We need our own AC servo motor for the machine axes we build, coupled straight to the screw or pulley with no gearbox. Some axes are vertical, so it needs a holding brake as well as an encoder. Plan on 20,000 a year. Ratings are 1.3 kW, 8.34 N m continuous at 1,500 rpm, 23.3 N m peak and 3,000 rpm top speed. The drives run on 380 to 480 V three-phase and give 5.4 A continuous and 14 A peak. With the power off it must hold 19.6 N m. The brake gets 24 V DC, give or take 10 %. We want 20 bits a turn over a serial line, and the drive must know the angle within the turn at power-up, with no battery.

It has to drop into our existing mounts: 130 mm square flange, 110 h7 pilot 6 mm high, four 9 mm holes on a 145 mm circle. The shaft is 22 h6 over 40 mm, with its tip 58 mm ahead of the mounting face, a 6 x 6 x 25 key and an M5 thread in the end. Belts pull up to 686 N sideways at the middle of that 40 mm, and couplings push or pull up to 343 N. I want 20,000 hours from the bearings at rated speed with both loads on. Our cables stay: an MS size 18-10 four-pole plug for power, a CM10 ten-pole for the encoder and a two-pin plug for the brake.

Behind the mounting face there's 210 mm. Nothing may stick out past the flange square except on the connector side, where you have 125 mm up from the shaft axis, dust caps included. Keep it under 10 kg, because one person fits it. It works in 40 C air on a 400 x 400 x 20 mm aluminium plate, without a fan, and gets hosed down: IP67 with the plugs in, except where the shaft comes out. Pilots seize in these mounts, so fitters need a way to get the motor off without levering on it.

The designer's answer:

**How much rotor the torque needs**

The flange square limits the diameter, so I start there. A rotor 83.6 mm across and 50 mm long gives 8.34 / (2π x 0.0418² x 0.05) = 15 kPa of shear at its surface at rated torque, and 42 kPa at peak. That is reasonable for a motor cooled only by its skin and its plate.

For the winding I weigh coils spread over several slots against one coil on each tooth. Spread coils cross each other at both ends and cost length, which the brake and encoder need. I choose twelve teeth and eight poles, with 69 turns of 0.8 mm wire on each tooth. Two rows of magnets carry the poles. Twelve slots and eight poles cog 24 times a turn, every 15 degrees, so offsetting the rows by 7.5 degrees sets one row's cogging against the other's. A glass-fibre band holds the magnets, and the air gap is 0.7 mm.

Four coils in series make a phase of about 1.52 ohms. I estimate 1.89 N m per ampere cold and 1.74 with the magnets at 110 C. Rated torque then takes 8.34 / 1.74 = 4.8 A. At 3,000 rpm the back EMF is roughly 1.89 x 314 / √3 = 343 V; I allow 356 V, still below the 380 V supply.

The laminations are 0.5 mm M400-50A, stamped and bonded. The coils bend round moulded caps of glass-filled PPS. Aramid-faced liners and PPS wedges close the slots.

**Getting the heat out**

Hot, at the 4.9 A to which the drive is limited, the copper loses about 3 x 4.9² x 1.52 x 1.45 = 159 W. The stator therefore needs tight metal contact all round. One die-cast body would save a joint, but a shrunk-on casting would carry steady tension in a wall that may have pores. I use an extruded 6063-T6 frame between two A380 castings. Its wall is 3 mm over the stator. Taking the core as rigid, the nominal 0.2 mm shrink fit stresses it to about 0.2 / 122 x 70,000 = 115 MPa at 20 C. The tightest pair, at 0.24 mm, gives about 138 MPa, still under the 170 MPa at which 6063-T6 may yield.

Aluminium grows away from steel by 11e-6 x 100 x 122 = 0.13 mm at 120 C, so the nominal fit keeps over 0.06 mm. The loosest pair lets go sooner. Eight ribs on the frame and eleven fins on each side of the rear housing add surface.

**Where the brake goes**

Behind the rear bearing the brake would be easy to reach, but the encoder would then hang on another 43 mm of unsupported shaft. I put the brake between rotor and rear bearing. The encoder sits straight behind the bearing, and the bearing centres are 137.5 mm apart. The brake's bore is 41 mm and the 6203 bearing is 40 mm outside, so housing and brake slide off together over the bearing.

Six springs of 140 N press the armature on a phenolic disc, and the disc on a fixed plate. Two faces at 43 mm mean radius hold 2 x 840 x 0.043 x 0.35 = 25 N m. One face would hold half of that and fail.

The coil has 1,380 turns. On 21.6 V at 120 C it carries about 0.28 A. Across a worn gap of 0.26 mm, with ideal iron, that pulls about 1,300 N against the springs' 810 N there. The new gap is 0.12 mm. Four ground spacers set it, and they also take the armature's torque. The disc rides on a 30-tooth splined hub shrunk on the shaft.

**Shaft and bearings**

The belt pulls 49 mm ahead of the front bearing's centre. That bearing carries 686 x (1 + 49 / 137.5) = 930 N, and the rear one 244 N. The rear wave washer adds 150 N to a 343 N outward pull. A 6206 then sees an equivalent load of about 1,380 N, and (19,500 / 1,380)³ million turns is about 31,000 h at 1,500 rpm. A 6205 would reach only about 13,000 h.

The 6206 is the fixed bearing. A screwed retainer clamps its outer ring, and a collar and circlip hold its inner ring. The rear bearing slides in its bore, and an O-ring round it stops creep.

The C45 shaft is lightly stressed. At the output shoulder it has 13 MPa in bending and 11 MPa in torsion at peak. Even tripled for the sharp corner, they combine to 69 MPa, against some 200 that C45 bears in fatigue. The bearings and the pieces threaded onto it set its diameters.

**Twenty bits from a glass disc**

An absolute track gives the angle at power-up without a battery. If the track runs out by 0.005 mm at 19 mm radius, a single sensor errs by 54 arc seconds, or 44 counts. Two opposite sensors are averaged, which cancels this. A picked shim sets their gap to 1.5 mm. The disc hub clamps at any angle, and the final test writes the pole angle into the encoder's memory.

**Keeping water out and leads in**

O-rings of 1.5 mm cord, squeezed to 1.12 mm, seal the three spigots. Gaskets 1.5 mm thick sit in 1.2 mm gaps inside their screws, so metal meets metal and the squeeze stays at 20 %. A lip seal keeps dust off the front bearing.

Each receptacle arrives with its leads soldered and a keyed plug on their ends. The phase leads lie in a turn round a closed well, long enough to seat the plug with the receptacle held beside it. The earth lead is the longest and has its own screw. The brake and encoder leads hang in loops, so the lid and cover can be lifted before unplugging.

**Building it, and opening it again**

The stator's bonded core is ground outside, then wound, varnished and shrunk into the frame, and the registers are then finished true to its bore. The front bracket takes its bearing, then the rotor, circlip and seal. The frame is guided over the magnets with a centre in the shaft's tail. The brake is built in the rear housing. A test plug frees it while the housing goes on, and the bearing is about 6 mm into its bore before the spline meets. Encoder, cover, lid and power receptacle follow.

For service, four screws open the encoder. The phase plug and the encoder hub must come out before the rear housing does. If the encoder hub has been turned, the pole angle must be written again.

**Against the brief**

The current limit and the brake trial below are set in the drive, not in the motor. The limit must be there before any axis runs, and the trial before a vertical one does.

- Mounting and shaft sizes: met, with the flange 130 mm, the pilot 109.965 to 110, the holes on 145, and the shaft 21.987 to 22, its tip at 58. Four M4 jacking holes in the flange push the motor off its pilot.
- Size: met, at 189 of 210 mm behind the face and 113 of 125 mm above the axis over the power cap. The rest stays within the flange square.
- Mass: met, at 9.0 kg of the 10.
- Rated torque: not shown, as the estimate takes 4.8 A of the 4.9 to which the drive is limited. I expect the winding at about 132 C, with a hottest spot of 147 C against 155 for class F. A heat run on the plate in 40 C air must settle it; if it fails, the core must be longer, with fewer, thicker turns.
- Peak torque: not shown hot, as the estimate clears it by only 0.1 N m. With the magnets at 110 C, 64 turns would give about 22 N m at 14 A, and 23.3 would need 15 A, or 15 x 64 = 960 ampere-turns a tooth. 69 turns give 14 x 69 = 966, and so 23.3 x 966 / 960 = 23.4 N m. They also lift the back EMF at 3,000 rpm to 330 x 69 / 64 = 356 V and leave less torque there. The margin is thin, so the peak must be measured hot; a shortfall needs that longer core too.
- Top speed: 64 turns would leave 50 V of a 380 V supply, but the 69 leave only 24 V, and the drive's own loss and the winding's drop come out of that. Speed and torque there are to be worked out with the winding's inductance, then tested at 380 V with the magnets cold. Whether the buyer's drive can weaken the field is still to be asked.
- Holding torque: met at the lining's friction of 0.35, with 25 N m new and 24 N m when worn to a 0.26 mm gap, where the springs have eased to about 810 N. Worn, it misses if the friction falls to 0.28, so oil or glazing matters. A slip would drop a vertical axis, so at every power-up and every eight hours of running the drive tries the closed brake at 19.6 N m, the load's own pull included. If it slips, the drive lowers the load to rest and bars the axis; anyone working under it needs it propped.
- Brake release at 21.6 V: to be tested hot and worn.
- Bearing life: fatigue is met by calculation, at 31,000 h against 20,000. Grease life in a hot motor may govern: a grease must be chosen and its life worked out, then tested.
- Encoder: 20 bits and the angle at power-up are met by the chosen sensors; accuracy is to be tested. The serial line isn't in the model yet: the board needs its processor, memory, regulator and RS-485 driver.
- IP67 and the cable connections: the power and encoder receptacles match; the buyer must name the brake plug's type and all pinouts; sealing is to be tested.
- Supply: the 1,800 V flash test suits 400 V; for 480 V it must be 2 x 480 + 1,000 = 1,960 V.
- Volume: castings, extrusion and stampings suit 20,000 a year; the line's pace must be worked out.

The weakest spot is the stator's fit. With a core left as stamped, the loosest pair would start 0.125 mm tight and keep only about 0.014 at a frame temperature of 103 C. I estimate that this would still hold about 40 N m, but near 113 C it would be gone. A vertical load could then fall, so the core is stamped oversize and, once bonded, ground to within 0.02 mm of its size. With another 0.02 for the frame's bore, the loosest pair starts 0.2 - 0.04 = 0.16 mm tight and lets go only near 139 C. There is no thermometer in the winding either, so the drive must guard against overloads. Its continuous limit is set to 4.9 A, because its full 5.4 A would lose 3 x 5.4² x 1.52 x 1.45 = 193 W in the copper. The heat run must also show how long it may give more.

design.py (build123d, millimetres) builds the pieces and their assembly, and ends with product, the parts list, where each made piece names the folder of its shop programs. Its other words: bodies: what moves as one, the first standing still; joins: how the copies of a body hold; joints: a tree, each at 0 in the pose drawn; after: joints that move first; stops: copies that meet at the end of a range; springs: their two ends; cables: drawn only; order: each copy with the way it comes from, and how far; show: about six seconds of the product at work; stands: false if it is held, hung or bolted down; mounted: what a wall, door or bench holds; in_place: wound, tied or threaded where it sits; carries: the load of its use; yearly: how many are made in a year; spec: the ratings, loads, sizes and flows of such a product; drives: what moves each axis; tools: tool points with their payload; tolerances: datums, sizes and fits that matter, by piece. Part 1 of 3:

FILE: design.py
"""AC servo motor, 1.3 kW, 400 V, 130 mm flange, with holding brake and optical encoder."""

import functools
from math import acos, atan2, cos, degrees, pi, radians, sin, tan

from build123d import *


# Pieces are built with Z along the shaft, rearward from the mounting face, Y up, and X to the right as seen from behind.

# Castings
DRAFT, CORE_DRAFT = 1, 2
STOCK = 0.6  # on faces that are turned
LEAD_IN = 0.5
SLIP, SPIGOT_PLAY = 0.04, 0.1  # play of small and of large pilots, off their diameters
TIGHT = 0.04  # interference of a press fit, on the shaft's diameter
GASKET_T, GASKET_GAP, GASKET_LAND, GASKET_PLAY = 1.5, 1.2, 2, 0.1  # each lies in a recess inside its screws, which seat metal on metal
CORD, GROOVE_W, GROOVE_DEPTH, GROOVE_LAND = 1.5, 2, 1.12, 0.8  # O-rings of the spigots, squeezed 25 %, and their grooves
RING_LEAD_IN, RING_LEAD_ANGLE = 1.2, 20  # of the bores that take them

# Flange: 130 square, pilot 110 h7, four 9 mm holes on a 145 circle
FLANGE, FLANGE_CORNER, FLANGE_T, FLANGE_PARTING = 130, 22.5, 12, 10
HALF = FLANGE / 2
PILOT_D, PILOT_H = 109.98, 6
MOUNT_CIRCLE, MOUNT_HOLE = 145, 9
JACK_ANGLE, JACK_MOUTH = 52.5, 5  # four countersunk M4 holes on the same circle, for jacking screws
RECESS_R, RECESS_FLOOR, HUB_R = 50.5, 1, 33
SPOKE_W, SPOKE_TOP, SPOKE_ANGLE = 11, -3.5, 30
NOTCH_W, NOTCH_FLOOR = 12.5, 8.4
WEB_BACK, BEARING_HUB_R, POCKET_FLOOR = 4.8, 35.5, 3.5

# Frame
FRAME_R, FRAME_FRONT, FRAME_REAR = 64, 19, 82
RIB_IN, RIB_W, RIB_FIN = 27.5, 11.5, 1.7
RIB_MID = RIB_IN + RIB_W / 2
RIB_GROOVE = (RIB_W - 3 * RIB_FIN) / 2
SHALLOW_GROOVE, DEEP_GROOVE = 1.5, 9
BOLT_AT = (-RIB_MID, 59.5)  # four M6 bolts at each end, set like a pinwheel
BOLT_L, BOLT_THREAD, LOCK_WASHER_T = 25, 17, 1.6
FRAME_BORE, FRAME_RAW_BORE, LEDGE_W = 122, 120.5, 1.5
REGISTER_D, SPIGOT_L, SPIGOT_BORE_R = 123, 4.5, 58.6  # the registers are finished after the stator is shrunk in, true to its bore
REGISTER_PLAY = 0.02  # JS7 on h7: the two spigots line the bearings up with the stator and the flange

# Rear housing
HOUSING_PARTING, TAB_BACK, LUG_BACK = 84, 86, 92
STEP_Z, FIN_BACK, HOUSING_BACK = 116, 144.5, 153
WAIST_R, NECK_R, NECK_FLAT = 59.5, 53, 49.5
FIN_COUNT, FIN_PITCH, FIN_T, FIN_MID = 11, 6, 2.9, 6  # each side's fins keep clear of its bolt
EAR_W, EAR_TOP, EAR_SCREW = 11, 36.8, (-44, 31.5)
SCALLOP_R = 6.5
BOX_HALF, DECK, PEDESTAL, PEDESTAL_TOP = 23.5, 72, 35.5, 83.5
POWER_Z, POWER_PITCH, POWER_TOP = 99.5, 27, 104  # MS3102A18-10P
LID_FRONT, LID_T, LID_PITCH, LID_CORNER = 118, 1.5, (39, 17), 2
LID_Z, LID_SIZE = (LID_FRONT + FIN_BACK) / 2, (46, FIN_BACK - LID_FRONT - 0.5)
LID_WELL, BOSS_LAND, BOSS_ROUND = (40, 20.4), 4.1, 3.5
BRAKE_PLUG_AT, BRAKE_PLUG_HOLE, BRAKE_PLUG_FLATS = (7.5, 1), 12.2, 10.6  # the brake's receptacle stands behind the power cap, keyed by two flats
BRAKE_PLUG_X, BRAKE_PLUG_Z = BRAKE_PLUG_AT[0], LID_Z - BRAKE_PLUG_AT[1]
WELL, WELL_FLOOR, PLUG_WINDOW = 31, 61.5, (17, 7.5)  # the floor keeps the leads from the rotor, and the phase plug fills its window
# Two blind holes beside the pedestal, and two slots half hidden by the frame's end that stop 2 short of the well, core the box's thick corners
DECK_PIN, KIDNEY_R, KIDNEY_SIZE, KIDNEY_ANGLE = (19.8, 115.6), 63.8, (8, 3, 7), 15
EARTH_BOSS, EARTH_Z, EARTH_ANGLE = 64.5, 107.5, 40
CAVITY_R, WALL_FRONT = 55.8, 149
NOSE_D, NOSE_BACK = 75, 158  # spigot for the encoder cover

# Encoder cover
COVER_R, COVER_BACK, COVER_WALL, COVER_FLANGE_T, COVER_EAR_T = 39.8, 189, 2.6, 3, 4.5
SIGNAL_X, SIGNAL_Z, SIGNAL_TOP = -17.5, 177, 40.5
SIGNAL_FLANGE, SIGNAL_PITCH, SIGNAL_HOLE = 22, 16, 13  # receptacle of the CM10 type
SIGNAL_THREAD, SIGNAL_PAD, SIGNAL_LAND, SIGNAL_PAD_ROUND = 5.6, 32.5, 3.2, 3.9  # a pad inside the cover keeps its screw holes blind, and is rounded clear of the board
SMALL_BARREL_D, SMALL_BARREL_L, SMALL_CAP_DEPTH, POWER_BARREL_D, CAP_WALL = 14.4, 9.5, 8, 28.6, 1.3
FLANGE_HOLE, FLANGE_ROUND = 3.2, 2.5  # of the receptacles

# Shaft: 22 h6 x 40, key 6 x 6 x 25 to DIN 6885, M5 in its end
TIP, OUTPUT_D, OUTPUT_L, SHOULDER_D = -58, 21.99, 40, 28
KEY_W, KEY_L, KEYWAY_DEPTH, KEY_Z, END_THREAD = 6, 25, 3.5, -43.5, 12
SEAL_D, SEAL_W, SEAL_BACK = 47, 5, 1
TRACK_D = 29.95  # under the seal's whole width, and clear of the bearing that passes over it
FRONT_BEARING, FRONT_BEARING_Z = (30, 62, 16, 40), 3  # 6206: bore, outside, width, inner ring
REAR_BEARING, REAR_BEARING_Z = (17, 40, 12, 24.5), 142.5  # 6203, which passes through the brake: the housing comes off over it
BEARING_TIGHT, FRONT_SEAT_TIGHT = 0.012, 0.02  # within k6 on the shaft and M7 in the front bracket; C3 bearings keep some play in them
CREEP_GROOVE_DEPTH = 1.25  # an O-ring round the rear bearing lets it slide and keeps it from creeping
CLIP_GROOVE_D, CLIP_GROOVE_W, CLIP_T = 28.6, 1.6, 1.5  # DIN 471; the ring is picked by thickness to lie tight against the bearing
COLLAR_D, CORE_SEAT_D, WAIST_D, HUB_SEAT_D, TAIL_D = 38, 34, 30, 26, 22
RETAINER_D, RETAINER_BORE, RETAINER_T, RETAINER_SCREW_R = 84, 54, 2.5, 36
RETAINER_Z, RETAINER_NIP = FRONT_BEARING_Z + FRONT_BEARING[2], 0.15  # the bearing stands proud of its hub even at its narrowest, so the retainer clamps it
HUB_BACK = RETAINER_Z - RETAINER_NIP
COUNTERSINK_D = {3: 6.72, 4: 8.96}  # ISO 10642
WAVE_H = 1.5  # fitted, 3.2 free

# Stator: 12 teeth, 69 turns of 0.8 mm wire on each: 1.89 N m an ampere, 1.52 ohms a phase, 356 V of back EMF at 3,000 rpm
TEETH, SHEET, SHEETS, CORE_FRONT = 12, 0.5, 100, 25.5  # stacked to length within 0.3, with 2 of room to the rear spigot
WIRE_D = 0.8
CORE_L = SHEET * SHEETS
CORE_REAR = CORE_FRONT + CORE_L
# The frame is shrunk on at 150 C. At 120 C the fit is still 0.06 tight and holds 170 N m; at -20 C the wall bears 120 MPa.
STATOR_D, STATOR_BORE = FRAME_BORE + 0.2, 85
STATOR_NOTCH_W, STATOR_NOTCH_DEPTH = 3, 1  # for the key that clocks the stator on the shrinking mandrel
# A 2 mm needle lays the turns in close layers, through the slot's mouth and the lane between its coils; copper fills 43 % of the slot.
TOOTH_W, SHOE_BACK, YOKE_IN, SLOT_MOUTH, COIL_GAP = 10.5, 43.5, 54, 2.8, 1.3
PEG_D, PEG_L, PEG_R = 2, 2.5, 56
# The liner stands out of the core at both ends and past the wire at the slot's mouth; a wedge shuts the mouth, and its blade parts the phases.
LINER_T, CREEPAGE, COIL_BEVEL = 0.25, 3, 2.25
BLADE_T, WEDGE_TOE, WEDGE_OVER, WEDGE_PLAY = 2.2, 0.8, 8, 0.2
SADDLE_R, CHEEK_H, CAP_H, PIN_D, PIN_L = 1.5, 9, 13, 1.6, 3
SADDLE_H = CREEPAGE + SADDLE_R
PIN_R, PIN_HOLE = YOKE_IN + 1.5, 1.8
RING_Z, RING_OD, RING_ID, BOARD_T = CORE_REAR + CAP_H, 115, 68, 1.6
PAD_R, PAD_ANGLE, FIRST_TOOTH, COIL_EYELET, TERMINAL_EYELET = 50, 3.5, 105, 1.1, 1.7
TERMINAL_Y, TERMINAL_PITCH = 45, 5.5

# Rotor: 8 poles in two offset rows
POLES, SKEW, ROTOR_D, MAGNET_T, MAGNET_EDGE, MAGNET_SPAN = 8, 7.5, 76, 3.5, 1.4, 42
NIB_W, NIB_H, TAB_W, TAB_DEPTH, BAND_T, GLUE = 1.7, 0.8, KEY_W - 0.06, 1.7, 0.3, 0.05
NIB_ANGLE = 180 / POLES + SKEW / 2
BALANCE_D, BALANCE_T = 82, 3
BALANCE_BORE, FRONT_BALANCE_BORE = CORE_SEAT_D - TIGHT, COLLAR_D - TIGHT  # twice as tight as the core: brass grows more than the shaft

# Brake: six springs of 140 N on two faces at 43 mm radius hold 25 N m at the lining's friction of 0.35, and the rated 19.6 down to 0.27.
# The new gap holds within 0.03. At 120 C the coil lifts the springs across 0.26 on 21.6 V, and across 0.3 on 24 V
BRAKE_D, BRAKE_BORE, BRAKE_L, BRAKE_SEAT, BRAKE_GAP = 108, 41, 28, 141, 0.12
BRAKE_FACE = BRAKE_SEAT - BRAKE_L
POT_IN, POT_OUT, POT_DEPTH = 32, 45, 21.5
LEAD_Z, LEAD_HOLE, SOCKET_HOLE, SOCKET_DEPTH = 14, 4, 7, 6.5
SPRINGS, SPRING_R, SPRING_HOLE, SPRING_DEPTH = 6, 26.25, 8.5, 15
SPRING_D, SPRING_WIRE, SPRING_COILS, SPRING_FREE = 8, 1.5, 6, 19.6
SPACER_COUNT, SPACER_R, SPACER_ANGLE = 4, 49.5, 45  # at this angle no thread comes near a flat of the neck
SPACER_D, SPACER_BORE, SPACER_SINK = 6.5, 4.3, 3
ARMATURE_T, DISC_T, PLATE_T, PLATE_D, PLATE_BORE = 5.8, 5, 3.8, 113, 60
ARMATURE_Z = BRAKE_FACE - BRAKE_GAP - ARMATURE_T
DISC_Z = ARMATURE_Z - DISC_T
PLATE_Z = DISC_Z - PLATE_T
SPACER_L = BRAKE_FACE + SPACER_SINK - DISC_Z
DISC_FLOAT, LINING_W, DISC_RELIEF = 0.5, 5.5, 0.5  # the spacers cage the disc well within the lead-ins of its spline
DISC_D = 2 * (SPACER_R - DISC_FLOAT) - SPACER_D
DISC_LINING_D = DISC_D - 2 * LINING_W
DISC_BOSS_D, DISC_BOSS_L, SPLINE_LEAD_IN = 56, 5, 1.5
SPLINE_MODULE, SPLINE_TEETH, SPLINE_PLAY, HUB_Z, HUB_L = 1.5, 30, 0.15, 93.5, 11  # the hub ends 2.6 short of the armature

# Encoder: absolute within a turn, so it gives the pole angle at standstill, with no battery. Two opposite sensors are averaged,
# which cancels what is left of the disc's run-out and the bearing's play
BASE_D, BASE_FLOOR, BASE_H, BASE_WALL, BASE_BORE = 66, 2.5, 10, 2, 17
BASE_SCREW_R, BASE_SCREW_ANGLE, POST_R, POST_D, POST_ANGLE = 27, 15, 29, 7, 90
STUB_D, STUB_Z, STUB_END, STUB_PLAY = 10, 157, 162, 0.01
SHIM_T = 1  # picked from 0.2 to 1.8 in tenths, by the measured height of the shaft's end under the base's posts: it sets the sensors' gap
BOARD_Z, BOARD_BORE = NOSE_BACK + BASE_H, 12
TRACK_R, SENSOR_W, SENSOR_H, SENSOR_GAP = 19, 5, 1, 1.5
GLASS_D, GLASS_BORE, GLASS_T, GLASS_SHIFT = 46, 14, 1, 0.2  # room to shift the disc until its track runs true within 0.005 under a camera
GLASS_Z = BOARD_Z - SENSOR_H - SENSOR_GAP - GLASS_T
SOCKET_AT, PLUG_PINS, PLUG_PITCH = (-4, 17), 5, 2

# Labels, left blank: place along the frame, angle from the top, and (width, length, corner)
LABEL_T, VOLTAGE_LABEL_UP = 0.15, 5.8
FILM_T, FILM_MARGIN = 0.1, 2  # a clear film covers the rating label
RATING_LABEL, WARNING_LABEL, ROUND_LABEL = (51.5, 0, (22, 35, 1.5)), (54, 93, (19, 42, 0.5)), (54.5, 76.5, (13, 13, 6.4))

PITCH = {3: 0.5, 4: 0.7, 5: 0.8, 6: 1}
UP = (Align.CENTER, Align.CENTER, Align.MIN)
DOWN = (Align.CENTER, Align.CENTER, Align.MAX)


def across(z):
    return Plane.XY.offset(z)


def level(y, x=0, z=0):
    """A plane that looks up; its own y runs forward."""
    return Plane((x, y, z), x_dir=(1, 0, 0), z_dir=(0, 1, 0))


def lean(depth, angle=DRAFT):
    return depth * tan(radians(angle))


def polar(r, angle):
    return r * cos(radians(angle)), r * sin(radians(angle))


def turned(point, angle):
    x, y = point
    return x * cos(radians(angle)) - y * sin(radians(angle)), x * sin(radians(angle)) + y * cos(radians(angle))


def pinwheel(point):
    return [turned(point, 90 * k) for k in range(4)]


def circle_of(r, count, first=0):
    return [polar(r, first + 360 * k / count) for k in range(count)]


def corners(a, b):
    return [(i * a / 2, j * b / 2) for i in (-1, 1) for j in (-1, 1)]


def outline(points, plane=Plane.XY):
    """A polygon; a third number rounds that corner."""
    with BuildSketch(plane) as sketch:
        with BuildLine():
            Polyline(*[p[:2] for p in points], close=True)
        make_face()
        for x, y, radius in (p for p in points if len(p) == 3):
            fillet(sketch.vertices().sort_by_distance((x, y, 0))[0], radius)
    return sketch.sketch


def section(*points):
    """Half a section of a round piece, as (radius, z) or (radius, z, fillet)."""
    return outline(points, Plane.XZ)


def tapped(d, thread):
    """A blind tapped hole down from z = 0: the thread at its major diameter, the tap drill's run-out and its point."""
    core, depth = (d - PITCH[d]) / 2, thread + 2 * PITCH[d]
    with BuildPart() as hole:
        revolve(section((0, 0), (d / 2, 0), (d / 2, -thread), (core, -thread), (core, -depth), (0, -depth - lean(core, 20))), Axis.Z)
    return hole.part


def from_front(points, z):
    return [Pos(x, y, z) * Rot(180, 0, 0) for x, y in points]


def from_rear(points, z):
    return [Pos(x, y, z) for x, y in points]


def from_top(points, y, x, z):
    return [level(y, x + a, z + b).location for a, b in points]


def spigot(d, play, face, length):
    """Outside of a spigot from its root to its end, with its O-ring groove; length is signed."""
    r, floor, way = (d - play) / 2, d / 2 - GROOVE_DEPTH, 1 if length > 0 else -1
    near, far = face + way * GROOVE_LAND, face + way * (GROOVE_LAND + GROOVE_W)
    return [(r, face), (r, near), (floor, near), (floor, far), (r, far), (r, face + length - way * LEAD_IN), (r - LEAD_IN, face + length)]


def register(d, face, length):
    """The bore that takes a spigot, from its mouth, with the lead-in for the O-ring; length is signed."""
    return [(d / 2 + lean(RING_LEAD_IN, RING_LEAD_ANGLE), face), (d / 2, face + (RING_LEAD_IN if length > 0 else -RING_LEAD_IN)), (d / 2, face + length)]


# ---------------------------------------------------------------- housings

MOUNT_HOLES = circle_of(MOUNT_CIRCLE / 2, 4, 45)
JACK_HOLES = circle_of(MOUNT_CIRCLE / 2, 4, JACK_ANGLE)
BOLTS = pinwheel(BOLT_AT)
RETAINER_ANGLE = SPOKE_ANGLE + 60
RETAINER_SCREWS = circle_of(RETAINER_SCREW_R, 3, RETAINER_ANGLE)
RETAINER_THREAD, EAR_THREAD, BRAKE_THREAD, SMALL_THREAD = 9, 9, 8.5, 7
CLEARANCE = {3: 3.4, 4: 4.5, 6: 6.6}


def lugs(z, sides):
    """The blocks that meet the frame's ribs: side -1 carries the bolts."""
    with BuildSketch(across(z)) as sketch:
        with PolarLocations(0, 4):
            with Locations(*[(side * RIB_MID, HALF) for side in sides]):
                RectangleRounded(RIB_W, 16, 0.8, align=(Align.CENTER, Align.MAX))
    return sketch.sketch


def front_pockets():
    """Cored from behind, so that the lugs and the flange's corners freeze sound."""
    with BuildPart() as pockets:
        with BuildSketch(across(FRAME_FRONT + STOCK)):
            with PolarLocations(0, 4):
                with Locations((RIB_MID, 59.2)):
                    RectangleRounded(7, 7.4, 2.5)
        extrude(amount=POCKET_FLOOR - FRAME_FRONT - STOCK, taper=1.5)
        with BuildSketch(across(FLANGE_T)):
            with PolarLocations(0, 4):
                with Locations((-42.7, 55.2)):
                    SlotOverall(12.6, 4.4, rotation=90)
                with Locations((43, 50.7)):
                    Circle(2)
                with Locations((23, 62.1), (-22.8, 62.1)):
                    SlotOverall(4.4, 2.8)
        extrude(amount=POCKET_FLOOR - FLANGE_T, taper=1.5)
        with Locations(*from_rear(JACK_HOLES, FLANGE_T)):
            Cone(1.2, 1.5, FLANGE_T + STOCK, align=DOWN)
        with Locations(*from_rear(BOLTS, FRAME_FRONT + STOCK)):
            Cone(2.6, 3, FRAME_FRONT + STOCK - NOTCH_FLOOR, align=DOWN)
    return pockets.part


@functools.cache
def front_casting():
    end, hub_end, throat = FRAME_FRONT + SPIGOT_L + STOCK, HUB_BACK + STOCK, SEAL_D / 2 - 2 - STOCK
    with BuildPart() as casting:
        with BuildSketch(across(FLANGE_PARTING)) as flange:
            RectangleRounded(FLANGE, FLANGE, FLANGE_CORNER)
        extrude(amount=-FLANGE_PARTING - STOCK, taper=DRAFT)
        extrude(flange.sketch, FLANGE_T - FLANGE_PARTING, taper=DRAFT)
        extrude(lugs(FLANGE_PARTING, (-1, 1)), FRAME_FRONT + STOCK - FLANGE_PARTING, taper=DRAFT)
        # Pilot, rim and spigot
        revolve(section((0, -PILOT_H), (PILOT_D / 2 + STOCK, -PILOT_H), (PILOT_D / 2 + STOCK + lean(PILOT_H), 0), (FRAME_R + lean(9), FLANGE_PARTING),
                        (FRAME_R, FRAME_FRONT + STOCK), (REGISTER_D / 2 + STOCK, FRAME_FRONT + STOCK), (REGISTER_D / 2 + STOCK - 0.1, end), (0, end)), Axis.Z)
        # Recess in the pilot, crossed by three spokes
        with BuildPart(mode=Mode.SUBTRACT):
            revolve(section((HUB_R - 0.8, -PILOT_H - 1), (HUB_R - 0.8, -PILOT_H), (HUB_R - 0.2, -PILOT_H + 0.5), (HUB_R + 0.2, RECESS_FLOOR, 1.5),
                            (RECESS_R - 0.6, RECESS_FLOOR, 1.5), (RECESS_R, -PILOT_H + 0.4), (RECESS_R + 0.5, -PILOT_H), (RECESS_R + 0.5, -PILOT_H - 1)), Axis.Z)
            spoke = [(-SPOKE_W / 2 + 0.3, SPOKE_TOP, 1.2), (SPOKE_W / 2 - 0.3, SPOKE_TOP, 1.2), (SPOKE_W / 2 + 0.1, RECESS_FLOOR + 1), (-SPOKE_W / 2 - 0.1, RECESS_FLOOR + 1)]
            for k in range(3):
                extrude(outline(spoke, Plane.YZ.rotated((0, 0, SPOKE_ANGLE + 120 * k))), PILOT_D / 2, dir=(*polar(1, SPOKE_ANGLE + 120 * k), 0), mode=Mode.SUBTRACT)
        # Room for the coil ends, with the retainer's bosses
        with BuildPart(mode=Mode.SUBTRACT):
            revolve(section((0, end), (0, hub_end), (BEARING_HUB_R, hub_end), (BEARING_HUB_R + lean(14, CORE_DRAFT), WEB_BACK, 1.5),
                            (SPIGOT_BORE_R - lean(18, 1.5), WEB_BACK, 1), (SPIGOT_BORE_R, end)), Axis.Z)
            with BuildSketch(across(WEB_BACK - 1)):
                with PolarLocations(RETAINER_SCREW_R - 0.5, 3, RETAINER_ANGLE):
                    SlotCenterToCenter(1, 8)
            extrude(amount=hub_end - WEB_BACK + 1, taper=CORE_DRAFT, mode=Mode.SUBTRACT)
        # Cored seats of the seal and the bearing, with a relief between them
        seat, floor, relief = FRONT_BEARING[1] / 2 - STOCK, FRONT_BEARING_Z + STOCK, RETAINER_BORE / 2
        revolve(section((0, -PILOT_H), (SEAL_D / 2 - STOCK + 0.15, -PILOT_H), (SEAL_D / 2 - STOCK - 0.15, SEAL_BACK - STOCK, 0.8), (throat, SEAL_BACK - STOCK),
                        (throat + 0.1, floor), (relief - 2.4, floor), (relief - 2.2, SEAL_BACK, 0.8), (relief - 0.2, SEAL_BACK, 0.8), (relief, floor),
                        (seat - 0.3, floor, 0.8), (seat + 0.25, hub_end), (0, hub_end)), Axis.Z, mode=Mode.SUBTRACT)
        # Notches for the bolt heads, and cored mounting holes
        with BuildSketch(across(-STOCK)):
            with PolarLocations(0, 4):
                with Locations((BOLT_AT[0], BOLT_AT[1] + 6)):
                    SlotCenterToCenter(12, NOTCH_W, rotation=90)
        extrude(amount=NOTCH_FLOOR + STOCK, taper=CORE_DRAFT, mode=Mode.SUBTRACT)
        add(front_pockets(), mode=Mode.SUBTRACT)
        with Locations(*from_rear(MOUNT_HOLES, -STOCK)):
            Cone(MOUNT_HOLE / 2 - 0.2, MOUNT_HOLE / 2 - 0.6, FLANGE_T + STOCK, align=UP, mode=Mode.SUBTRACT)
    return casting.part


FAR = 90
PILOT_CUT = [(PILOT_D / 2 - LEAD_IN, -PILOT_H), (PILOT_D / 2, -PILOT_H + LEAD_IN), (PILOT_D / 2, 0)]
SEAL_CUT = [(SEAL_D / 2 + LEAD_IN, -PILOT_H), (SEAL_D / 2, -PILOT_H + LEAD_IN), (SEAL_D / 2, SEAL_BACK), (SEAL_D / 2 - 2, SEAL_BACK)]
FRONT_SEAT_R = (FRONT_BEARING[1] - FRONT_SEAT_TIGHT) / 2
FRONT_SEAT_CUT = [(FRONT_SEAT_R + LEAD_IN, HUB_BACK), (FRONT_SEAT_R, HUB_BACK - LEAD_IN), (FRONT_SEAT_R, FRONT_BEARING_Z),
                  (RETAINER_BORE / 2 + 0.5, FRONT_BEARING_Z), (RETAINER_BORE / 2, FRONT_BEARING_Z - 0.5), (SEAL_D / 2 - 2, FRONT_BEARING_Z - 0.5)]
FRONT_SPIGOT = spigot(REGISTER_D, REGISTER_PLAY, FRAME_FRONT, SPIGOT_L)


def make_front_bracket():
    end = FRAME_FRONT + SPIGOT_L
    with BuildPart() as bracket:
        add(front_casting())
        # Turned: mounting face and pilot; seal and bearing seats; joint face and spigot
        revolve(section(*PILOT_CUT, (FAR, 0), (FAR, -PILOT_H)), Axis.Z, mode=Mode.SUBTRACT)
        revolve(section((0, -PILOT_H), *SEAL_CUT, *FRONT_SEAT_CUT[::-1], (42, HUB_BACK), (42, end), (0, end)), Axis.Z, mode=Mode.SUBTRACT)
        revolve(section((FAR, FRAME_FRONT), *FRONT_SPIGOT, (50, end), (50, end + 2), (FAR, end + 2)), Axis.Z, mode=Mode.SUBTRACT)
        with Locations(*MOUNT_HOLES):
            Cylinder(MOUNT_HOLE / 2, 2 * FLANGE_T + 2, mode=Mode.SUBTRACT)
        with Locations(*BOLTS):
            Cylinder(CLEARANCE[6] / 2, FRAME_FRONT, align=UP, mode=Mode.SUBTRACT)
        with Locations(*JACK_HOLES):
            Cylinder(2, FLANGE_T, align=UP, mode=Mode.SUBTRACT)
            Cone(JACK_MOUTH / 2, JACK_MOUTH / 2 - 1, 1, align=UP, mode=Mode.SUBTRACT)
        with Locations(*from_rear(RETAINER_SCREWS, HUB_BACK)):
            add(tapped(3, RETAINER_THREAD), mode=Mode.SUBTRACT)
    return bracket.part


def frame_section():
    """The extruded section: a round shell with eight ribs of three fins each, and four screw ports."""
    with BuildSketch() as sketch:
        Circle(FRAME_R)
        with PolarLocations(0, 4):
            for side, depth in ((-1, SHALLOW_GROOVE), (1, DEEP_GROOVE)):
                comb = [(RIB_IN, HALF - 17)]
                for k in range(3):
                    x = RIB_IN + k * (RIB_FIN + RIB_GROOVE)
                    comb += [(x, HALF, 0.5), (x + RIB_FIN, HALF, 0.5)]
                    if k < 2:
                        root = min(depth / 2, 1.4)
                        comb += [(x + RIB_FIN, HALF - depth, root), (x + RIB_FIN + RIB_GROOVE, HALF - depth, root)]
                comb.append((RIB_IN + RIB_W, HALF - 17))
                add(outline([(side * p[0], *p[1:]) for p in comb][::-side]))
        fillet([v for v in sketch.vertices() if abs(Vector(v).length - FRAME_R) < 0.01 and min(abs(abs(c) - e) for c in (v.X, v.Y) for e in (RIB_IN, RIB_IN + RIB_W)) < 0.01], 0.8)
        Circle(FRAME_RAW_BORE / 2, mode=Mode.SUBTRACT)
        with Locations(*BOLTS):
            Circle(2.5, mode=Mode.SUBTRACT)
    return sketch.sketch


FRAME_FRONT_CUT = [*register(REGISTER_D, FRAME_FRONT, CORE_FRONT - LEDGE_W - FRAME_FRONT), (FRAME_RAW_BORE / 2 - 1, CORE_FRONT - LEDGE_W)]
REAR_REGISTER = register(REGISTER_D, FRAME_REAR, -SPIGOT_L - 0.3)
STATOR_SEAT = [REAR_REGISTER[-1], (FRAME_BORE / 2, REAR_REGISTER[-1][1] - 1), (FRAME_BORE / 2, CORE_FRONT), (FRAME_RAW_BORE / 2 - 1, CORE_FRONT)]


def make_frame():
    with BuildPart() as frame:
        with BuildSketch(across(FRAME_FRONT)):
            add(frame_section())
        extrude(amount=FRAME_REAR - FRAME_FRONT)
        # Bored from both ends, leaving a ledge for the stator
        revolve(section((0, FRAME_FRONT), *FRAME_FRONT_CUT, *STATOR_SEAT[:0:-1], *REAR_REGISTER[::-1], (0, FRAME_REAR)), Axis.Z, mode=Mode.SUBTRACT)
        with Locations(*from_front(BOLTS, FRAME_FRONT), *from_rear(BOLTS, FRAME_REAR)):
            Cylinder(3, BOLT_THREAD, align=DOWN, mode=Mode.SUBTRACT)
    return frame.part


def neck(z, grow=0):
    """Outline of the joint between rear housing and encoder cover, without its ears: a circle with four flats."""
    with BuildSketch(across(z)) as sketch:
        Circle(NECK_R + grow)
        Rectangle(2 * (NECK_FLAT + grow), 2 * (NECK_FLAT + grow), mode=Mode.INTERSECT)
    return sketch.sketch


def ears(z, grow=0):
    with BuildSketch(across(z)) as sketch:
        with PolarLocations(0, 4):
            with Locations((-NECK_FLAT - grow, EAR_TOP + grow)):
                RectangleRounded(16, EAR_W + 2 * grow, 1.5 + grow, align=(Align.MIN, Align.MAX))
    return sketch.sketch


EAR_SCREWS = pinwheel(EAR_SCREW)
SPACERS = circle_of(SPACER_R, SPACER_COUNT, SPACER_ANGLE)
BASE_SCREWS = circle_of(BASE_SCREW_R, 3, BASE_SCREW_ANGLE)
POWER_SCREWS, LID_SCREWS, SIGNAL_SCREWS = corners(POWER_PITCH, POWER_PITCH), corners(*LID_PITCH), corners(SIGNAL_PITCH, SIGNAL_PITCH)


def window(size, pitch, grow):
    """Corners of an opening that leaves a boss round each of its four screws; grown, they bound its gasket and the gasket's recess."""
    x, y = (side / 2 + grow for side in size)
    a, b = (side / 2 - BOSS_LAND + grow for side in pitch)
    quarter = [(x, b, 0.8 + grow / 2), (a, b, BOSS_ROUND - grow), (a, y, 0.8 + grow / 2)]
    return [(i * p[0], j * p[1], p[2]) for i, j in ((1, 1), (-1, 1), (-1, -1), (1, -1)) for p in quarter[::i * j]]


def lid_window(grow=0):
    return window(LID_WELL, LID_PITCH, grow)


def power_window(grow=0):
    return window((WELL, WELL), (POWER_PITCH, POWER_PITCH), grow)


RECESS_W = GASKET_LAND + GASKET_PLAY
HEADER_SIZE = (2 * TERMINAL_PITCH + 6.2, 6.5, 13)
HEADER_Y, HEADER_Z = TERMINAL_Y - 1.5, RING_Z + BOARD_T + HEADER_SIZE[1] / 2


@functools.cache
def housing_cavity():
    """Inside of the rear housing, with the bearing hub, its ribs and the brake's bosses standing in it."""
    seat, hub, bore = BRAKE_SEAT - STOCK, REAR_BEARING[1] / 2 + 4, REAR_BEARING[1] / 2 - STOCK
    with BuildPart() as cavity:
        revolve(section((0, FRAME_REAR - SPIGOT_L - STOCK), (SPIGOT_BORE_R + 0.3, FRAME_REAR - SPIGOT_L - STOCK), (SPIGOT_BORE_R - 0.5, STEP_Z - 4.5, 1.5),
                        (CAVITY_R + 0.3, STEP_Z - 2.5, 1.5), (CAVITY_R - 0.3, BRAKE_SEAT - 3, 0.6), (BRAKE_D / 2 - STOCK, BRAKE_SEAT - 3), (BRAKE_D / 2 - STOCK - 0.1, seat),
                        (NECK_R - 3.5, seat), (NECK_R - 7, WALL_FRONT, 1.5), (NOSE_D / 2 - 4, WALL_FRONT, 1), (NOSE_D / 2 - 4.3, NOSE_BACK - 4, 1.2), (hub + 0.6, NOSE_BACK - 4, 1.2),
                        (hub, seat), (bore + 0.3, seat), (bore - 0.3, NOSE_BACK + STOCK), (0, NOSE_BACK + STOCK)), Axis.Z)
        # Under the terminal box the wider bore runs on to the lid's well
        with BuildSketch(across(STEP_Z - 8)):
            Circle(SPIGOT_BORE_R - 0.5)
            Rectangle(LID_WELL[0], FAR, align=(Align.CENTER, Align.MIN), mode=Mode.INTERSECT)
        extrude(amount=15, taper=DRAFT)
        with BuildSketch(across(NOSE_BACK - 3)):
            with PolarLocations(37, 3, BASE_SCREW_ANGLE):
                Rectangle(31, 6.5)
            with PolarLocations(37, 3, BASE_SCREW_ANGLE + 60):
                Rectangle(31, 4.5)
        extrude(amount=seat - NOSE_BACK + 3, taper=CORE_DRAFT, mode=Mode.SUBTRACT)
        with Locations(*from_rear(SPACERS, seat)):
            Cone(4.3, 4.7, WALL_FRONT - seat + 1, align=UP, mode=Mode.SUBTRACT)
    return cavity.part


@functools.cache
def box_wells():
    """What the slide cores out of the terminal box: the well under the power receptacle, with the earth screw's boss and the plug's window,
    the well under the lid, and the recesses of their gaskets."""
    with BuildPart() as wells:
        extrude(outline(power_window(), level(PEDESTAL_TOP, 0, POWER_Z)), WELL_FLOOR - PEDESTAL_TOP, taper=DRAFT)
        with BuildSketch(level(WELL_FLOOR, 0, EARTH_Z + 2.5)):
            SlotCenterToCenter(5, 8.6, rotation=90)
        extrude(amount=EARTH_BOSS - WELL_FLOOR, taper=CORE_DRAFT, mode=Mode.SUBTRACT)
        with BuildSketch(level(WELL_FLOOR, 0, HEADER_Z)):
            RectangleRounded(*PLUG_WINDOW, 1.5)
        extrude(amount=-5, taper=CORE_DRAFT)
        # The receptacle seats on four corner pads
        extrude(outline(window((PEDESTAL, PEDESTAL), (POWER_PITCH, POWER_PITCH), RECESS_W), level(PEDESTAL_TOP, 0, POWER_Z)), -GASKET_GAP, taper=CORE_DRAFT)
        extrude(outline(lid_window(), level(DECK, 0, LID_Z)), 48 - DECK, taper=DRAFT)
        extrude(outline(lid_window(RECESS_W), level(DECK, 0, LID_Z)), -GASKET_GAP, taper=CORE_DRAFT)
        with Locations(*[level(DECK, side * DECK_PIN[0], DECK_PIN[1]) for side in (-1, 1)]):
            Cone(1.3, 1.65, 11, align=DOWN)
    return wells.part


def housing_pins():
    """The cored bolt holes, and the slots in the joint face."""
    with BuildPart() as pins:
        with Locations(*from_rear(BOLTS, FRAME_REAR - STOCK)):
            Cone(3, 2.6, LUG_BACK - FRAME_REAR + STOCK, align=UP)
        with BuildSketch(across(FRAME_REAR - STOCK)):
            with PolarLocations(KIDNEY_R, 2, 90 - KIDNEY_ANGLE, 4 * KIDNEY_ANGLE):
                SlotOverall(*KIDNEY_SIZE[:2], rotation=90)
        extrude(amount=KIDNEY_SIZE[2], taper=CORE_DRAFT)
    return pins.part


@functools.cache
def housing_casting():
    face, back, nose = FRAME_REAR - STOCK, HOUSING_BACK + STOCK, NOSE_D / 2 + STOCK
    with BuildPart() as casting:
        revolve(section((0, face - SPIGOT_L), (REGISTER_D / 2 + STOCK - 0.1, face - SPIGOT_L), (REGISTER_D / 2 + STOCK, face), (FRAME_R, face), (FRAME_R, HOUSING_PARTING),
                        (FRAME_R - lean(FIN_BACK - HOUSING_PARTING), FIN_BACK, 1.5), (nose + 0.2, FIN_BACK), (nose, NOSE_BACK + STOCK), (0, NOSE_BACK + STOCK)), Axis.Z)
        # The waist behind the step, where the fins are left standing
        with BuildPart(mode=Mode.SUBTRACT):
            revolve(section((FAR, STEP_Z), (WAIST_R, STEP_Z, 1), (WAIST_R - lean(FIN_BACK + 1 - STEP_Z), FIN_BACK + 1), (FAR, FIN_BACK + 1)), Axis.Z)
            with BuildSketch(across(STEP_Z)):
                with Locations((-WAIST_R, FIN_MID), (WAIST_R, -FIN_MID)):
                    with GridLocations(0, FIN_PITCH, 1, FIN_COUNT):
                        Rectangle(40, FIN_T)
            extrude(amount=FIN_BACK + 2 - STEP_Z, taper=DRAFT, mode=Mode.SUBTRACT)
        extrude(neck(FIN_BACK - 1, lean(HOUSING_BACK - FIN_BACK + 1)), back - FIN_BACK + 1, taper=DRAFT)
        extrude(ears(STEP_Z - 1, lean(HOUSING_BACK - STEP_Z + 1)), back - STEP_Z + 1, taper=DRAFT)
        # Room behind the bolt heads
        with Locations(*from_rear(BOLTS, LUG_BACK)):
            Cone(SCALLOP_R, SCALLOP_R + lean(26), 26, align=UP, mode=Mode.SUBTRACT)
        # Lugs, and the tabs on the sides and underneath
        with BuildSketch(across(HOUSING_PARTING), mode=Mode.PRIVATE) as tabs:
            with PolarLocations(HALF - 4, 3, 180, 270):
                RectangleRounded(8, 2 * BOX_HALF, 0.8)
        for shape, end in ((lugs(HOUSING_PARTING, (-1,)), LUG_BACK), (lugs(HOUSING_PARTING, (1,)), TAB_BACK), (tabs.sketch, TAB_BACK)):
            extrude(shape, end - HOUSING_PARTING, taper=DRAFT)
            extrude(shape, face - HOUSING_PARTING, taper=DRAFT)
        # Terminal box, and the pedestal of the power receptacle
        side = [(BOX_HALF + 0.5 - 0.1, -face, 1.5), (BOX_HALF + 0.5, -HOUSING_PARTING), (BOX_HALF + 0.5 - lean(FIN_BACK - HOUSING_PARTING), -FIN_BACK, 2)]
        extrude(outline([*side, *[(-p[0], *p[1:]) for p in side[::-1]]], level(DECK)), DECK - 50, dir=(0, -1, 0))
        with BuildSketch(level(DECK, 0, POWER_Z)):
            RectangleRounded(PEDESTAL + 0.7, 2 * (POWER_Z - face), 2.5)
        extrude(amount=PEDESTAL_TOP - DECK, taper=DRAFT)
        add(housing_cavity(), mode=Mode.SUBTRACT)
        add(housing_pins(), mode=Mode.SUBTRACT)
        with Locations(*from_rear(EAR_SCREWS, back)):
            Cone(1.25, 1.5, EAR_THREAD + 1, align=DOWN, mode=Mode.SUBTRACT)
        add(box_wells(), mode=Mode.SUBTRACT)
    return casting.part


REAR_SPIGOT = spigot(REGISTER_D, REGISTER_PLAY, FRAME_REAR, -SPIGOT_L)
NOSE_SPIGOT = spigot(NOSE_D, SPIGOT_PLAY, HOUSING_BACK, NOSE_BACK - HOUSING_BACK)
REAR_BORE = REAR_BEARING[1] + 0.02  # G7: the ring slides
BRAKE_SEAT_CUT = [(BRAKE_D / 2 + LEAD_IN, BRAKE_SEAT - 3), (BRAKE_D / 2, BRAKE_SEAT - 3 + LEAD_IN), (BRAKE_D / 2, BRAKE_SEAT),
                  (REAR_BORE / 2 + 1, BRAKE_SEAT), (REAR_BORE / 2, BRAKE_SEAT + 1)]
REAR_BORE_CUT = [(REAR_BORE / 2 + LEAD_IN, NOSE_BACK), (REAR_BORE / 2, NOSE_BACK - LEAD_IN)]
CREEP_RING_Z, CREEP_GROOVE_R = REAR_BEARING_Z + REAR_BEARING[2] / 2, REAR_BEARING[1] / 2 + CREEP_GROOVE_DEPTH


def make_rear_housing():
    front, far = FRAME_REAR - SPIGOT_L, FAR + 5
    with BuildPart() as housing:
        add(housing_casting())
        # Turned: both joint faces and spigots, the brake's seat and the bearing's bore
        revolve(section((far, FRAME_REAR), *REAR_SPIGOT, (50, front), (50, front - 2), (far, front - 2)), Axis.Z, mode=Mode.SUBTRACT)
        revolve(section((0, BRAKE_SEAT - 3), *BRAKE_SEAT_CUT, *REAR_BORE_CUT[::-1], *NOSE_SPIGOT[::-1], (far, HOUSING_BACK), (far, NOSE_BACK + 2), (0, NOSE_BACK + 2)), Axis.Z, mode=Mode.SUBTRACT)
        with Locations((0, 0, CREEP_RING_Z)):
            Cylinder(CREEP_GROOVE_R, GROOVE_W, mode=Mode.SUBTRACT)
        with Locations(*from_rear(BOLTS, FRAME_REAR)):
            Cylinder(CLEARANCE[6] / 2, LUG_BACK - FRAME_REAR, align=UP, mode=Mode.SUBTRACT)
        with Locations(*from_front(SPACERS, BRAKE_SEAT)):
            add(tapped(4, BRAKE_THREAD), mode=Mode.SUBTRACT)
        with Locations(*from_rear(EAR_SCREWS, HOUSING_BACK)):
            add(tapped(4, EAR_THREAD), mode=Mode.SUBTRACT)
        with Locations(*from_rear(BASE_SCREWS, NOSE_BACK), *from_top(POWER_SCREWS, PEDESTAL_TOP, 0, POWER_Z), *from_top(LID_SCREWS, DECK, 0, LID_Z)):
            add(tapped(3, SMALL_THREAD), mode=Mode.SUBTRACT)
        with Locations(level(EARTH_BOSS, 0, EARTH_Z)):
            Cylinder(2, 9, align=DOWN, mode=Mode.SUBTRACT)
    return housing.part


@functools.cache
def cover_cavity():
    inner = COVER_R - COVER_WALL
    with BuildPart() as cavity:
        revolve(section((0, HOUSING_BACK - STOCK), (inner, HOUSING_BACK - STOCK), (inner - lean(34, 1.5), COVER_BACK - COVER_WALL, 1.5), (0, COVER_BACK - COVER_WALL)), Axis.Z)
        length = COVER_BACK - SIGNAL_Z + SIGNAL_PITCH / 2 + SIGNAL_LAND
        with BuildSketch(across(COVER_BACK)):
            with Locations((SIGNAL_X + SIGNAL_PITCH / 2 + SIGNAL_LAND + lean(length, 1.5), SIGNAL_PAD - lean(length, 1.5))):
                RectangleRounded(SIGNAL_PITCH, 8, SIGNAL_PAD_ROUND, align=(Align.MAX, Align.MIN))
        extrude(amount=-length, taper=1.5, mode=Mode.SUBTRACT)
    return cavity.part


@functools.cache
def cover_casting():
    face, rim = HOUSING_BACK - STOCK, HOUSING_BACK + COVER_FLANGE_T
    with BuildPart() as casting:
        extrude(neck(face), COVER_EAR_T + STOCK, taper=DRAFT)
        revolve(section((FAR, rim), (NECK_R + 1, rim - 0.1), (COVER_R - 2, rim + 0.7), (COVER_R - 2, rim + 5), (FAR, rim + 5)), Axis.Z, mode=Mode.SUBTRACT)
        extrude(ears(face), COVER_EAR_T + STOCK, taper=DRAFT)
        revolve(section((0, face), (COVER_R + 2, face), (COVER_R + 2, rim), (COVER_R, rim + 2, 2), (COVER_R - lean(COVER_BACK - rim - 2), COVER_BACK, 3.5), (0, COVER_BACK)), Axis.Z)
        # Pedestal of the encoder receptacle
        with BuildSketch(level(24, SIGNAL_X, SIGNAL_Z)):
            RectangleRounded(SIGNAL_FLANGE + 1, SIGNAL_FLANGE + 1, FLANGE_ROUND + 0.5)
        extrude(amount=SIGNAL_TOP - 24, taper=DRAFT)
        add(cover_cavity(), mode=Mode.SUBTRACT)
        with BuildSketch(level(SIGNAL_TOP, SIGNAL_X, SIGNAL_Z)):
            Circle(SIGNAL_HOLE / 2)
        extrude(amount=-16, taper=CORE_DRAFT, mode=Mode.SUBTRACT)
    return casting.part


SIGNAL_RECESS_R = SIGNAL_HOLE / 2 + RECESS_W
COVER_CUT = [*register(NOSE_D, HOUSING_BACK, NOSE_BACK + 0.5 - HOUSING_BACK), (NOSE_D / 2 - 1, NOSE_BACK + 1.5)]


def make_encoder_cover():
    with BuildPart() as cover:
        add(cover_casting())
        revolve(section((0, HOUSING_BACK - 2), (FAR, HOUSING_BACK - 2), (FAR, HOUSING_BACK), *COVER_CUT, (0, COVER_CUT[-1][1])), Axis.Z, mode=Mode.SUBTRACT)
        with Locations(*from_rear(EAR_SCREWS, HOUSING_BACK)):
            Cylinder(CLEARANCE[4] / 2, COVER_EAR_T + 1, align=UP, mode=Mode.SUBTRACT)
        with Locations(*from_top(SIGNAL_SCREWS, SIGNAL_TOP, SIGNAL_X, SIGNAL_Z)):
            add(tapped(3, SIGNAL_THREAD), mode=Mode.SUBTRACT)
        with Locations(level(SIGNAL_TOP, SIGNAL_X, SIGNAL_Z)):
            Cylinder(SIGNAL_RECESS_R, GASKET_GAP, align=DOWN, mode=Mode.SUBTRACT)
    return cover.part


def double_d(d, flats):
    with BuildSketch() as sketch:
        Circle(d / 2)
        Rectangle(flats, 2 * d, mode=Mode.INTERSECT)
    return sketch.sketch


def make_box_lid():
    """Of steel, so that it keeps its gasket squeezed between the screws."""
    with BuildPart() as lid:
        with BuildSketch():
            RectangleRounded(*LID_SIZE, LID_CORNER)
            with Locations(*LID_SCREWS):
                Circle(CLEARANCE[3] / 2, mode=Mode.SUBTRACT)
            with Locations(BRAKE_PLUG_AT):
                add(double_d(BRAKE_PLUG_HOLE, BRAKE_PLUG_FLATS), mode=Mode.SUBTRACT)
        extrude(amount=LID_T)
    return lid.part


def window_gasket(opening):
    with BuildPart() as gasket:
        with BuildSketch():
            add(outline(opening(GASKET_LAND)))
            add(outline(opening()), mode=Mode.SUBTRACT)
        extrude(amount=GASKET_T)
    return gasket.part


def make_lid_gasket():
    return window_gasket(lid_window)


def square_plate(side, pitch, bore, thickness):
    with BuildPart() as plate:
        with BuildSketch():
            RectangleRounded(side, side, FLANGE_ROUND)
            with Locations(*corners(pitch, pitch)):
                Circle(FLANGE_HOLE / 2, mode=Mode.SUBTRACT)
            Circle(bore / 2, mode=Mode.SUBTRACT)
        extrude(amount=thickness)
    return plate.part


POWER_FLANGE, POWER_FLANGE_T, SIGNAL_FLANGE_T = 35, 3, 2


def make_power_gasket():
    return window_gasket(power_window)


def make_signal_gasket():
    return tube(SIGNAL_HOLE + 2 * GASKET_LAND, SIGNAL_HOLE, GASKET_T)


# ---------------------------------------------------------------- shaft and rotor

CLIP_Z = FRONT_BEARING_Z - CLIP_T
ROTOR_KEYWAY, ROTOR_KEYWAY_DEPTH, STUB_THREAD = (CORE_FRONT, CORE_REAR + 6), TAB_DEPTH + 0.2, 11


def shaft_steps():
    """Each step of the shaft from its tip: (diameter, z at its rear end)."""
    return [(OUTPUT_D, TIP + OUTPUT_L), (SHOULDER_D, SEAL_BACK - SEAL_W), (TRACK_D, CLIP_Z + 1), (FRONT_BEARING[0] + BEARING_TIGHT, RETAINER_Z),
            (COLLAR_D + TIGHT, CORE_FRONT), (CORE_SEAT_D + TIGHT, CORE_REAR + BALANCE_T + 1), (WAIST_D, HUB_Z), (HUB_SEAT_D + TIGHT, HUB_Z + HUB_L + 1),
            (TAIL_D, REAR_BEARING_Z), (REAR_BEARING[0] + BEARING_TIGHT, REAR_BEARING_Z + REAR_BEARING[2] + 0.5), (STUB_D - STUB_PLAY, STUB_END)]


def shaft_profile():
    """The outside from tip to tail, with a lead-in on each outer corner; the seal's lip climbs to its track on a cone."""
    steps = shaft_steps()
    points = [(steps[0][0] / 2 - 1, TIP), (steps[0][0] / 2, TIP + 1)]
    for (d, z), (after, _) in zip(steps, [*steps[1:], (0, 0)]):
        edge = min(LEAD_IN, abs(d - after) / 2 - 0.22)
        if 0 < after - d < 2:
            points += [(d / 2, z - (after - d)), (after / 2, z)]
        elif after > d:
            points += [(d / 2, z), (after / 2 - edge, z), (after / 2, z + edge)]
        else:
            points += [(d / 2, z - edge), (d / 2 - edge, z)] + [(after / 2, z)] * (after > 0)
    return points


def make_shaft():
    with BuildPart() as shaft:
        revolve(section((0, TIP), *shaft_profile(), (0, STUB_END)), Axis.Z)
        revolve(section((CLIP_GROOVE_D / 2, CLIP_Z), (20, CLIP_Z), (20, CLIP_Z + CLIP_GROOVE_W), (CLIP_GROOVE_D / 2, CLIP_Z + CLIP_GROOVE_W)), Axis.Z, mode=Mode.SUBTRACT)
        with BuildSketch(level(OUTPUT_D / 2 - KEYWAY_DEPTH, 0, KEY_Z)):
            SlotOverall(KEY_L, KEY_W, rotation=90)
        extrude(amount=5, mode=Mode.SUBTRACT)
        # Keyway for the tabs of the rotor laminations
        with BuildSketch(level(CORE_SEAT_D / 2 - ROTOR_KEYWAY_DEPTH, 0, sum(ROTOR_KEYWAY) / 2)):
            SlotCenterToCenter(ROTOR_KEYWAY[1] - ROTOR_KEYWAY[0], KEY_W, rotation=90)
        extrude(amount=5, mode=Mode.SUBTRACT)
        with Locations(*from_front([(0, 0)], TIP)):
            add(tapped(5, END_THREAD), mode=Mode.SUBTRACT)
        with Locations((0, 0, STUB_END)):
            add(tapped(4, STUB_THREAD), mode=Mode.SUBTRACT)
    return shaft.part


def make_rotor_lamination():
    """Its nibs stand half the skew off its tab: turned over, it gives the second row."""
    with BuildPart() as sheet:
        with BuildSketch():
            Circle(ROTOR_D / 2)
            with PolarLocations(ROTOR_D / 2, POLES, NIB_ANGLE):
                Rectangle(2 * NIB_H, NIB_W)
            Circle(CORE_SEAT_D / 2, mode=Mode.SUBTRACT)
            with Locations((0, CORE_SEAT_D / 2)):
                RectangleRounded(TAB_W, 2 * TAB_DEPTH, 0.4)
        extrude(amount=SHEET)
    return sheet.part


def make_magnet():
    seat, half = ROTOR_D / 2 + GLUE, MAGNET_SPAN / 2
    with BuildPart() as magnet:
        with BuildSketch():
            with BuildLine():
                inner = ThreePointArc(polar(seat, -half), (seat, 0), polar(seat, half))
                outer = ThreePointArc(polar(seat + MAGNET_EDGE, -half), (ROTOR_D / 2 + MAGNET_T, 0), polar(seat + MAGNET_EDGE, half))
                Line(inner @ 0, outer @ 0)
                Line(inner @ 1, outer @ 1)
            make_face()
        extrude(amount=CORE_L / 2 - 2 * GLUE)
    return magnet.part


def tube(outside, inside, length):
    with BuildPart() as ring:
        with BuildSketch():
            Circle(outside / 2)
            Circle(inside / 2, mode=Mode.SUBTRACT)
        extrude(amount=length)
    return ring.part


def make_magnet_band():
    return tube(ROTOR_D + 2 * (MAGNET_T + BAND_T), ROTOR_D + 2 * MAGNET_T, CORE_L)


def brass_ring(bore):
    with BuildPart() as ring:
        revolve(section((bore / 2 + LEAD_IN, 0), (BALANCE_D / 2, 0), (BALANCE_D / 2, BALANCE_T), (bore / 2, BALANCE_T), (bore / 2, LEAD_IN)), Axis.Z)
    return ring.part


def make_balance_ring():
    return brass_ring(BALANCE_BORE)


def make_front_balance_ring():
    """It goes on the shaft's collar from the front, and passes no other seat."""
    return brass_ring(FRONT_BALANCE_BORE)

def make_bearing_retainer():
    with BuildPart() as retainer:
        add(tube(RETAINER_D, RETAINER_BORE, RETAINER_T))
        with Locations(*from_rear(RETAINER_SCREWS, RETAINER_T)):
            CounterSinkHole(CLEARANCE[3] / 2, COUNTERSINK_D[3] / 2, counter_sink_angle=90)
    return retainer.part


# ---------------------------------------------------------------- stator

HALF_PITCH = 180 / TEETH
TOOTH_ANGLES = [FIRST_TOOTH + 360 * k / TEETH for k in range(TEETH)]


def beside(v, gap):
    """How far from a tooth's middle, at v along it, a point lies that keeps the gap from the slot's middle."""
    return v * tan(radians(HALF_PITCH)) - gap / cos(radians(HALF_PITCH))


def slot_points(inset=0):
    """Half a slot, from its mouth to its bottom, about the slot's middle on X."""
    shoe, yoke, flank = SHOE_BACK + inset, YOKE_IN - inset, TOOTH_W / 2 + inset
    return [turned(p, -HALF_PITCH) for p in ((shoe, beside(shoe, SLOT_MOUTH / 2)), (shoe, flank), (yoke, flank), (yoke, beside(yoke, COIL_GAP)))]


def both_sides(half):
    return [*half, *[(p[0], -p[1], *p[2:]) for p in half[::-1]]]


def slot_outline():
    mouth, shoe, yoke, bottom = slot_points()
    return both_sides([(STATOR_BORE / 2 - 2, mouth[1]), mouth, (*shoe, 0.3), (*yoke, 0.3), bottom])


def make_stator_lamination():
    with BuildPart() as sheet:
        with BuildSketch():
            Circle(STATOR_D / 2)
            Circle(STATOR_BORE / 2, mode=Mode.SUBTRACT)
            with PolarLocations(0, TEETH, HALF_PITCH):
                add(outline(slot_outline()), mode=Mode.SUBTRACT)
            with PolarLocations(PEG_R, TEETH):
                Circle(PEG_D / 2, mode=Mode.SUBTRACT)
            with Locations((0, STATOR_D / 2)):
                Rectangle(STATOR_NOTCH_W, 2 * STATOR_NOTCH_DEPTH, mode=Mode.SUBTRACT)
        extrude(amount=SHEET)
    return sheet.part


LINER_BEND, SHOE_TIP = 0.3, beside(SHOE_BACK, SLOT_MOUTH / 2)


def liner_path(inset, radius):
    _, shoe, yoke, bottom = slot_points(inset)
    return both_sides([turned((SHOE_BACK + inset, SHOE_TIP), -HALF_PITCH), (*shoe, radius), (*yoke, radius), bottom])


def make_slot_liner():
    with BuildPart() as liner:
        extrude(outline([*liner_path(0, LINER_BEND + LINER_T), *liner_path(LINER_T, LINER_BEND)[::-1]]), CORE_L + 2 * CREEPAGE, dir=(0, 0, 1))
    return liner.part


COIL_IN, COIL_OUT, COIL_HALF, COIL_TOE = SHOE_BACK + LINER_T, YOKE_IN - LINER_T, TOOTH_W / 2 + LINER_T, SHOE_TIP - CREEPAGE
WEDGE_L = CORE_L + 2 * WEDGE_OVER


def wedge_points():
    """Half the wedge about the slot's middle on X: its foot on the liner's lip, its toe, its neck, and the edge of its blade."""
    knee = COIL_IN + COIL_BEVEL
    heel, toe, throat = (turned(p, -HALF_PITCH) for p in ((COIL_IN, SHOE_TIP + WEDGE_PLAY), (COIL_IN, COIL_TOE + 1.6), (knee, beside(knee, BLADE_T / 2))))
    edge = slot_points(LINER_T)[-1][0] - WEDGE_PLAY
    return [heel, toe, (toe[0] + WEDGE_TOE, toe[1] + 0.05), throat, (edge, throat[1] + lean(edge - throat[0], 0.6))]


def make_slot_wedge():
    """Slid into the needle's lane after winding; the shoes hold its foot."""
    _, toe, _, throat, edge = wedge_points()
    with BuildPart() as wedge:
        extrude(outline(both_sides(wedge_points())), WEDGE_L / 2, both=True)
        ends = both_sides([(toe[0] - 1, WEDGE_L / 2), (throat[0], WEDGE_L / 2), (edge[0] + 1, WEDGE_L / 2 - 1)])
        extrude(outline(ends, Plane.XZ), 5, both=True, mode=Mode.INTERSECT)
    return wedge.part


def saddle_pocket():
    with BuildPart() as pocket:
        with BuildSketch():
            with Locations(((SHOE_BACK + YOKE_IN) / 2, 0)):
                RectangleRounded(YOKE_IN - SHOE_BACK - 2, TOOTH_W - 4, 1)
        extrude(amount=SADDLE_H - 2, taper=CORE_DRAFT)
    return pocket.part


def make_tooth_cap():
    """A saddle for the coil's end between two cheeks, all three lapped by the liners; a peg finds the yoke, and a pin carries the connection board."""
    flank, wide = TOOTH_W / 2, beside(YOKE_IN, COIL_GAP)
    with BuildPart() as cap:
        saddle = [(-flank, 0), (flank, 0), (flank - 0.08, SADDLE_H, SADDLE_R), (-flank + 0.08, SADDLE_H, SADDLE_R)]
        extrude(outline(saddle, Plane.YZ.offset(SHOE_BACK - 0.5)), YOKE_IN - SHOE_BACK + 1, dir=(1, 0, 0))
        with BuildSketch():
            with Locations((SHOE_BACK, 0)):
                Rectangle(1.15, 2 * SHOE_TIP - 0.6, align=(Align.MAX, Align.CENTER))
        extrude(amount=CHEEK_H, taper=0.6)
        extrude(outline(both_sides([(YOKE_IN, -wide), (YOKE_IN + 1.8, -wide), (YOKE_IN + 3.2, -4)])), CAP_H, taper=DRAFT)
        add(saddle_pocket(), mode=Mode.SUBTRACT)
        with Locations((PIN_R, 0, CAP_H)):
            Cone(PIN_D / 2, PIN_D / 2 - 0.1, PIN_L, align=UP)
        with Locations((PEG_R, 0, 0)):
            Cone(PEG_D / 2 - 0.15, PEG_D / 2 - 0.05, PEG_L, align=DOWN)
    return cap.part


def make_coil():
    """The envelope of 69 turns round a tooth and its two caps; its outer layers begin further from the slot's mouth."""
    length, knee = CORE_L + 2 * SADDLE_H, COIL_IN + COIL_BEVEL
    with BuildPart() as coil:
        for v, half in ((COIL_IN, COIL_TOE), (knee, beside(knee, COIL_GAP)), (COIL_OUT, beside(COIL_OUT, COIL_GAP))):
            build = half - COIL_HALF
            with BuildSketch(Plane.YZ.offset(v)):
                RectangleRounded(2 * half, length + 2 * build, build + SADDLE_R)
        loft(ruled=True)
        with BuildSketch(Plane.YZ.offset(COIL_IN)):
            RectangleRounded(2 * COIL_HALF, length, SADDLE_R)
        extrude(amount=COIL_OUT - COIL_IN, mode=Mode.SUBTRACT)
    return coil.part


TERMINALS = [(k * TERMINAL_PITCH, TERMINAL_Y) for k in (-1, 0, 1)]


def make_connection_board():
    with BuildPart() as board:
        add(tube(RING_OD, RING_ID, BOARD_T))
        with PolarLocations(PIN_R, TEETH, FIRST_TOOTH):
            Hole(PIN_HOLE / 2)
        with Locations(*[polar(PAD_R, a + side * PAD_ANGLE) for a in TOOTH_ANGLES for side in (-1, 1)]):
            Hole(COIL_EYELET / 2)
        with Locations(*TERMINALS):
            Hole(TERMINAL_EYELET / 2)
    return board.part


# ---------------------------------------------------------------- brake

SPRING_PLACES = circle_of(SPRING_R, SPRINGS)
POT_R, POT_PILOT_R, POT_PILOT_L = BRAKE_D / 2 - 0.3, (BRAKE_D - SPIGOT_PLAY) / 2, 10
POT_OUTSIDE = [(POT_R - LEAD_IN, 0), (POT_R, LEAD_IN), (POT_R, BRAKE_L - POT_PILOT_L - 0.5), (POT_PILOT_R, BRAKE_L - POT_PILOT_L)]
POT_PILOT = [(POT_PILOT_R, BRAKE_L - LEAD_IN), (POT_PILOT_R - LEAD_IN, BRAKE_L)]
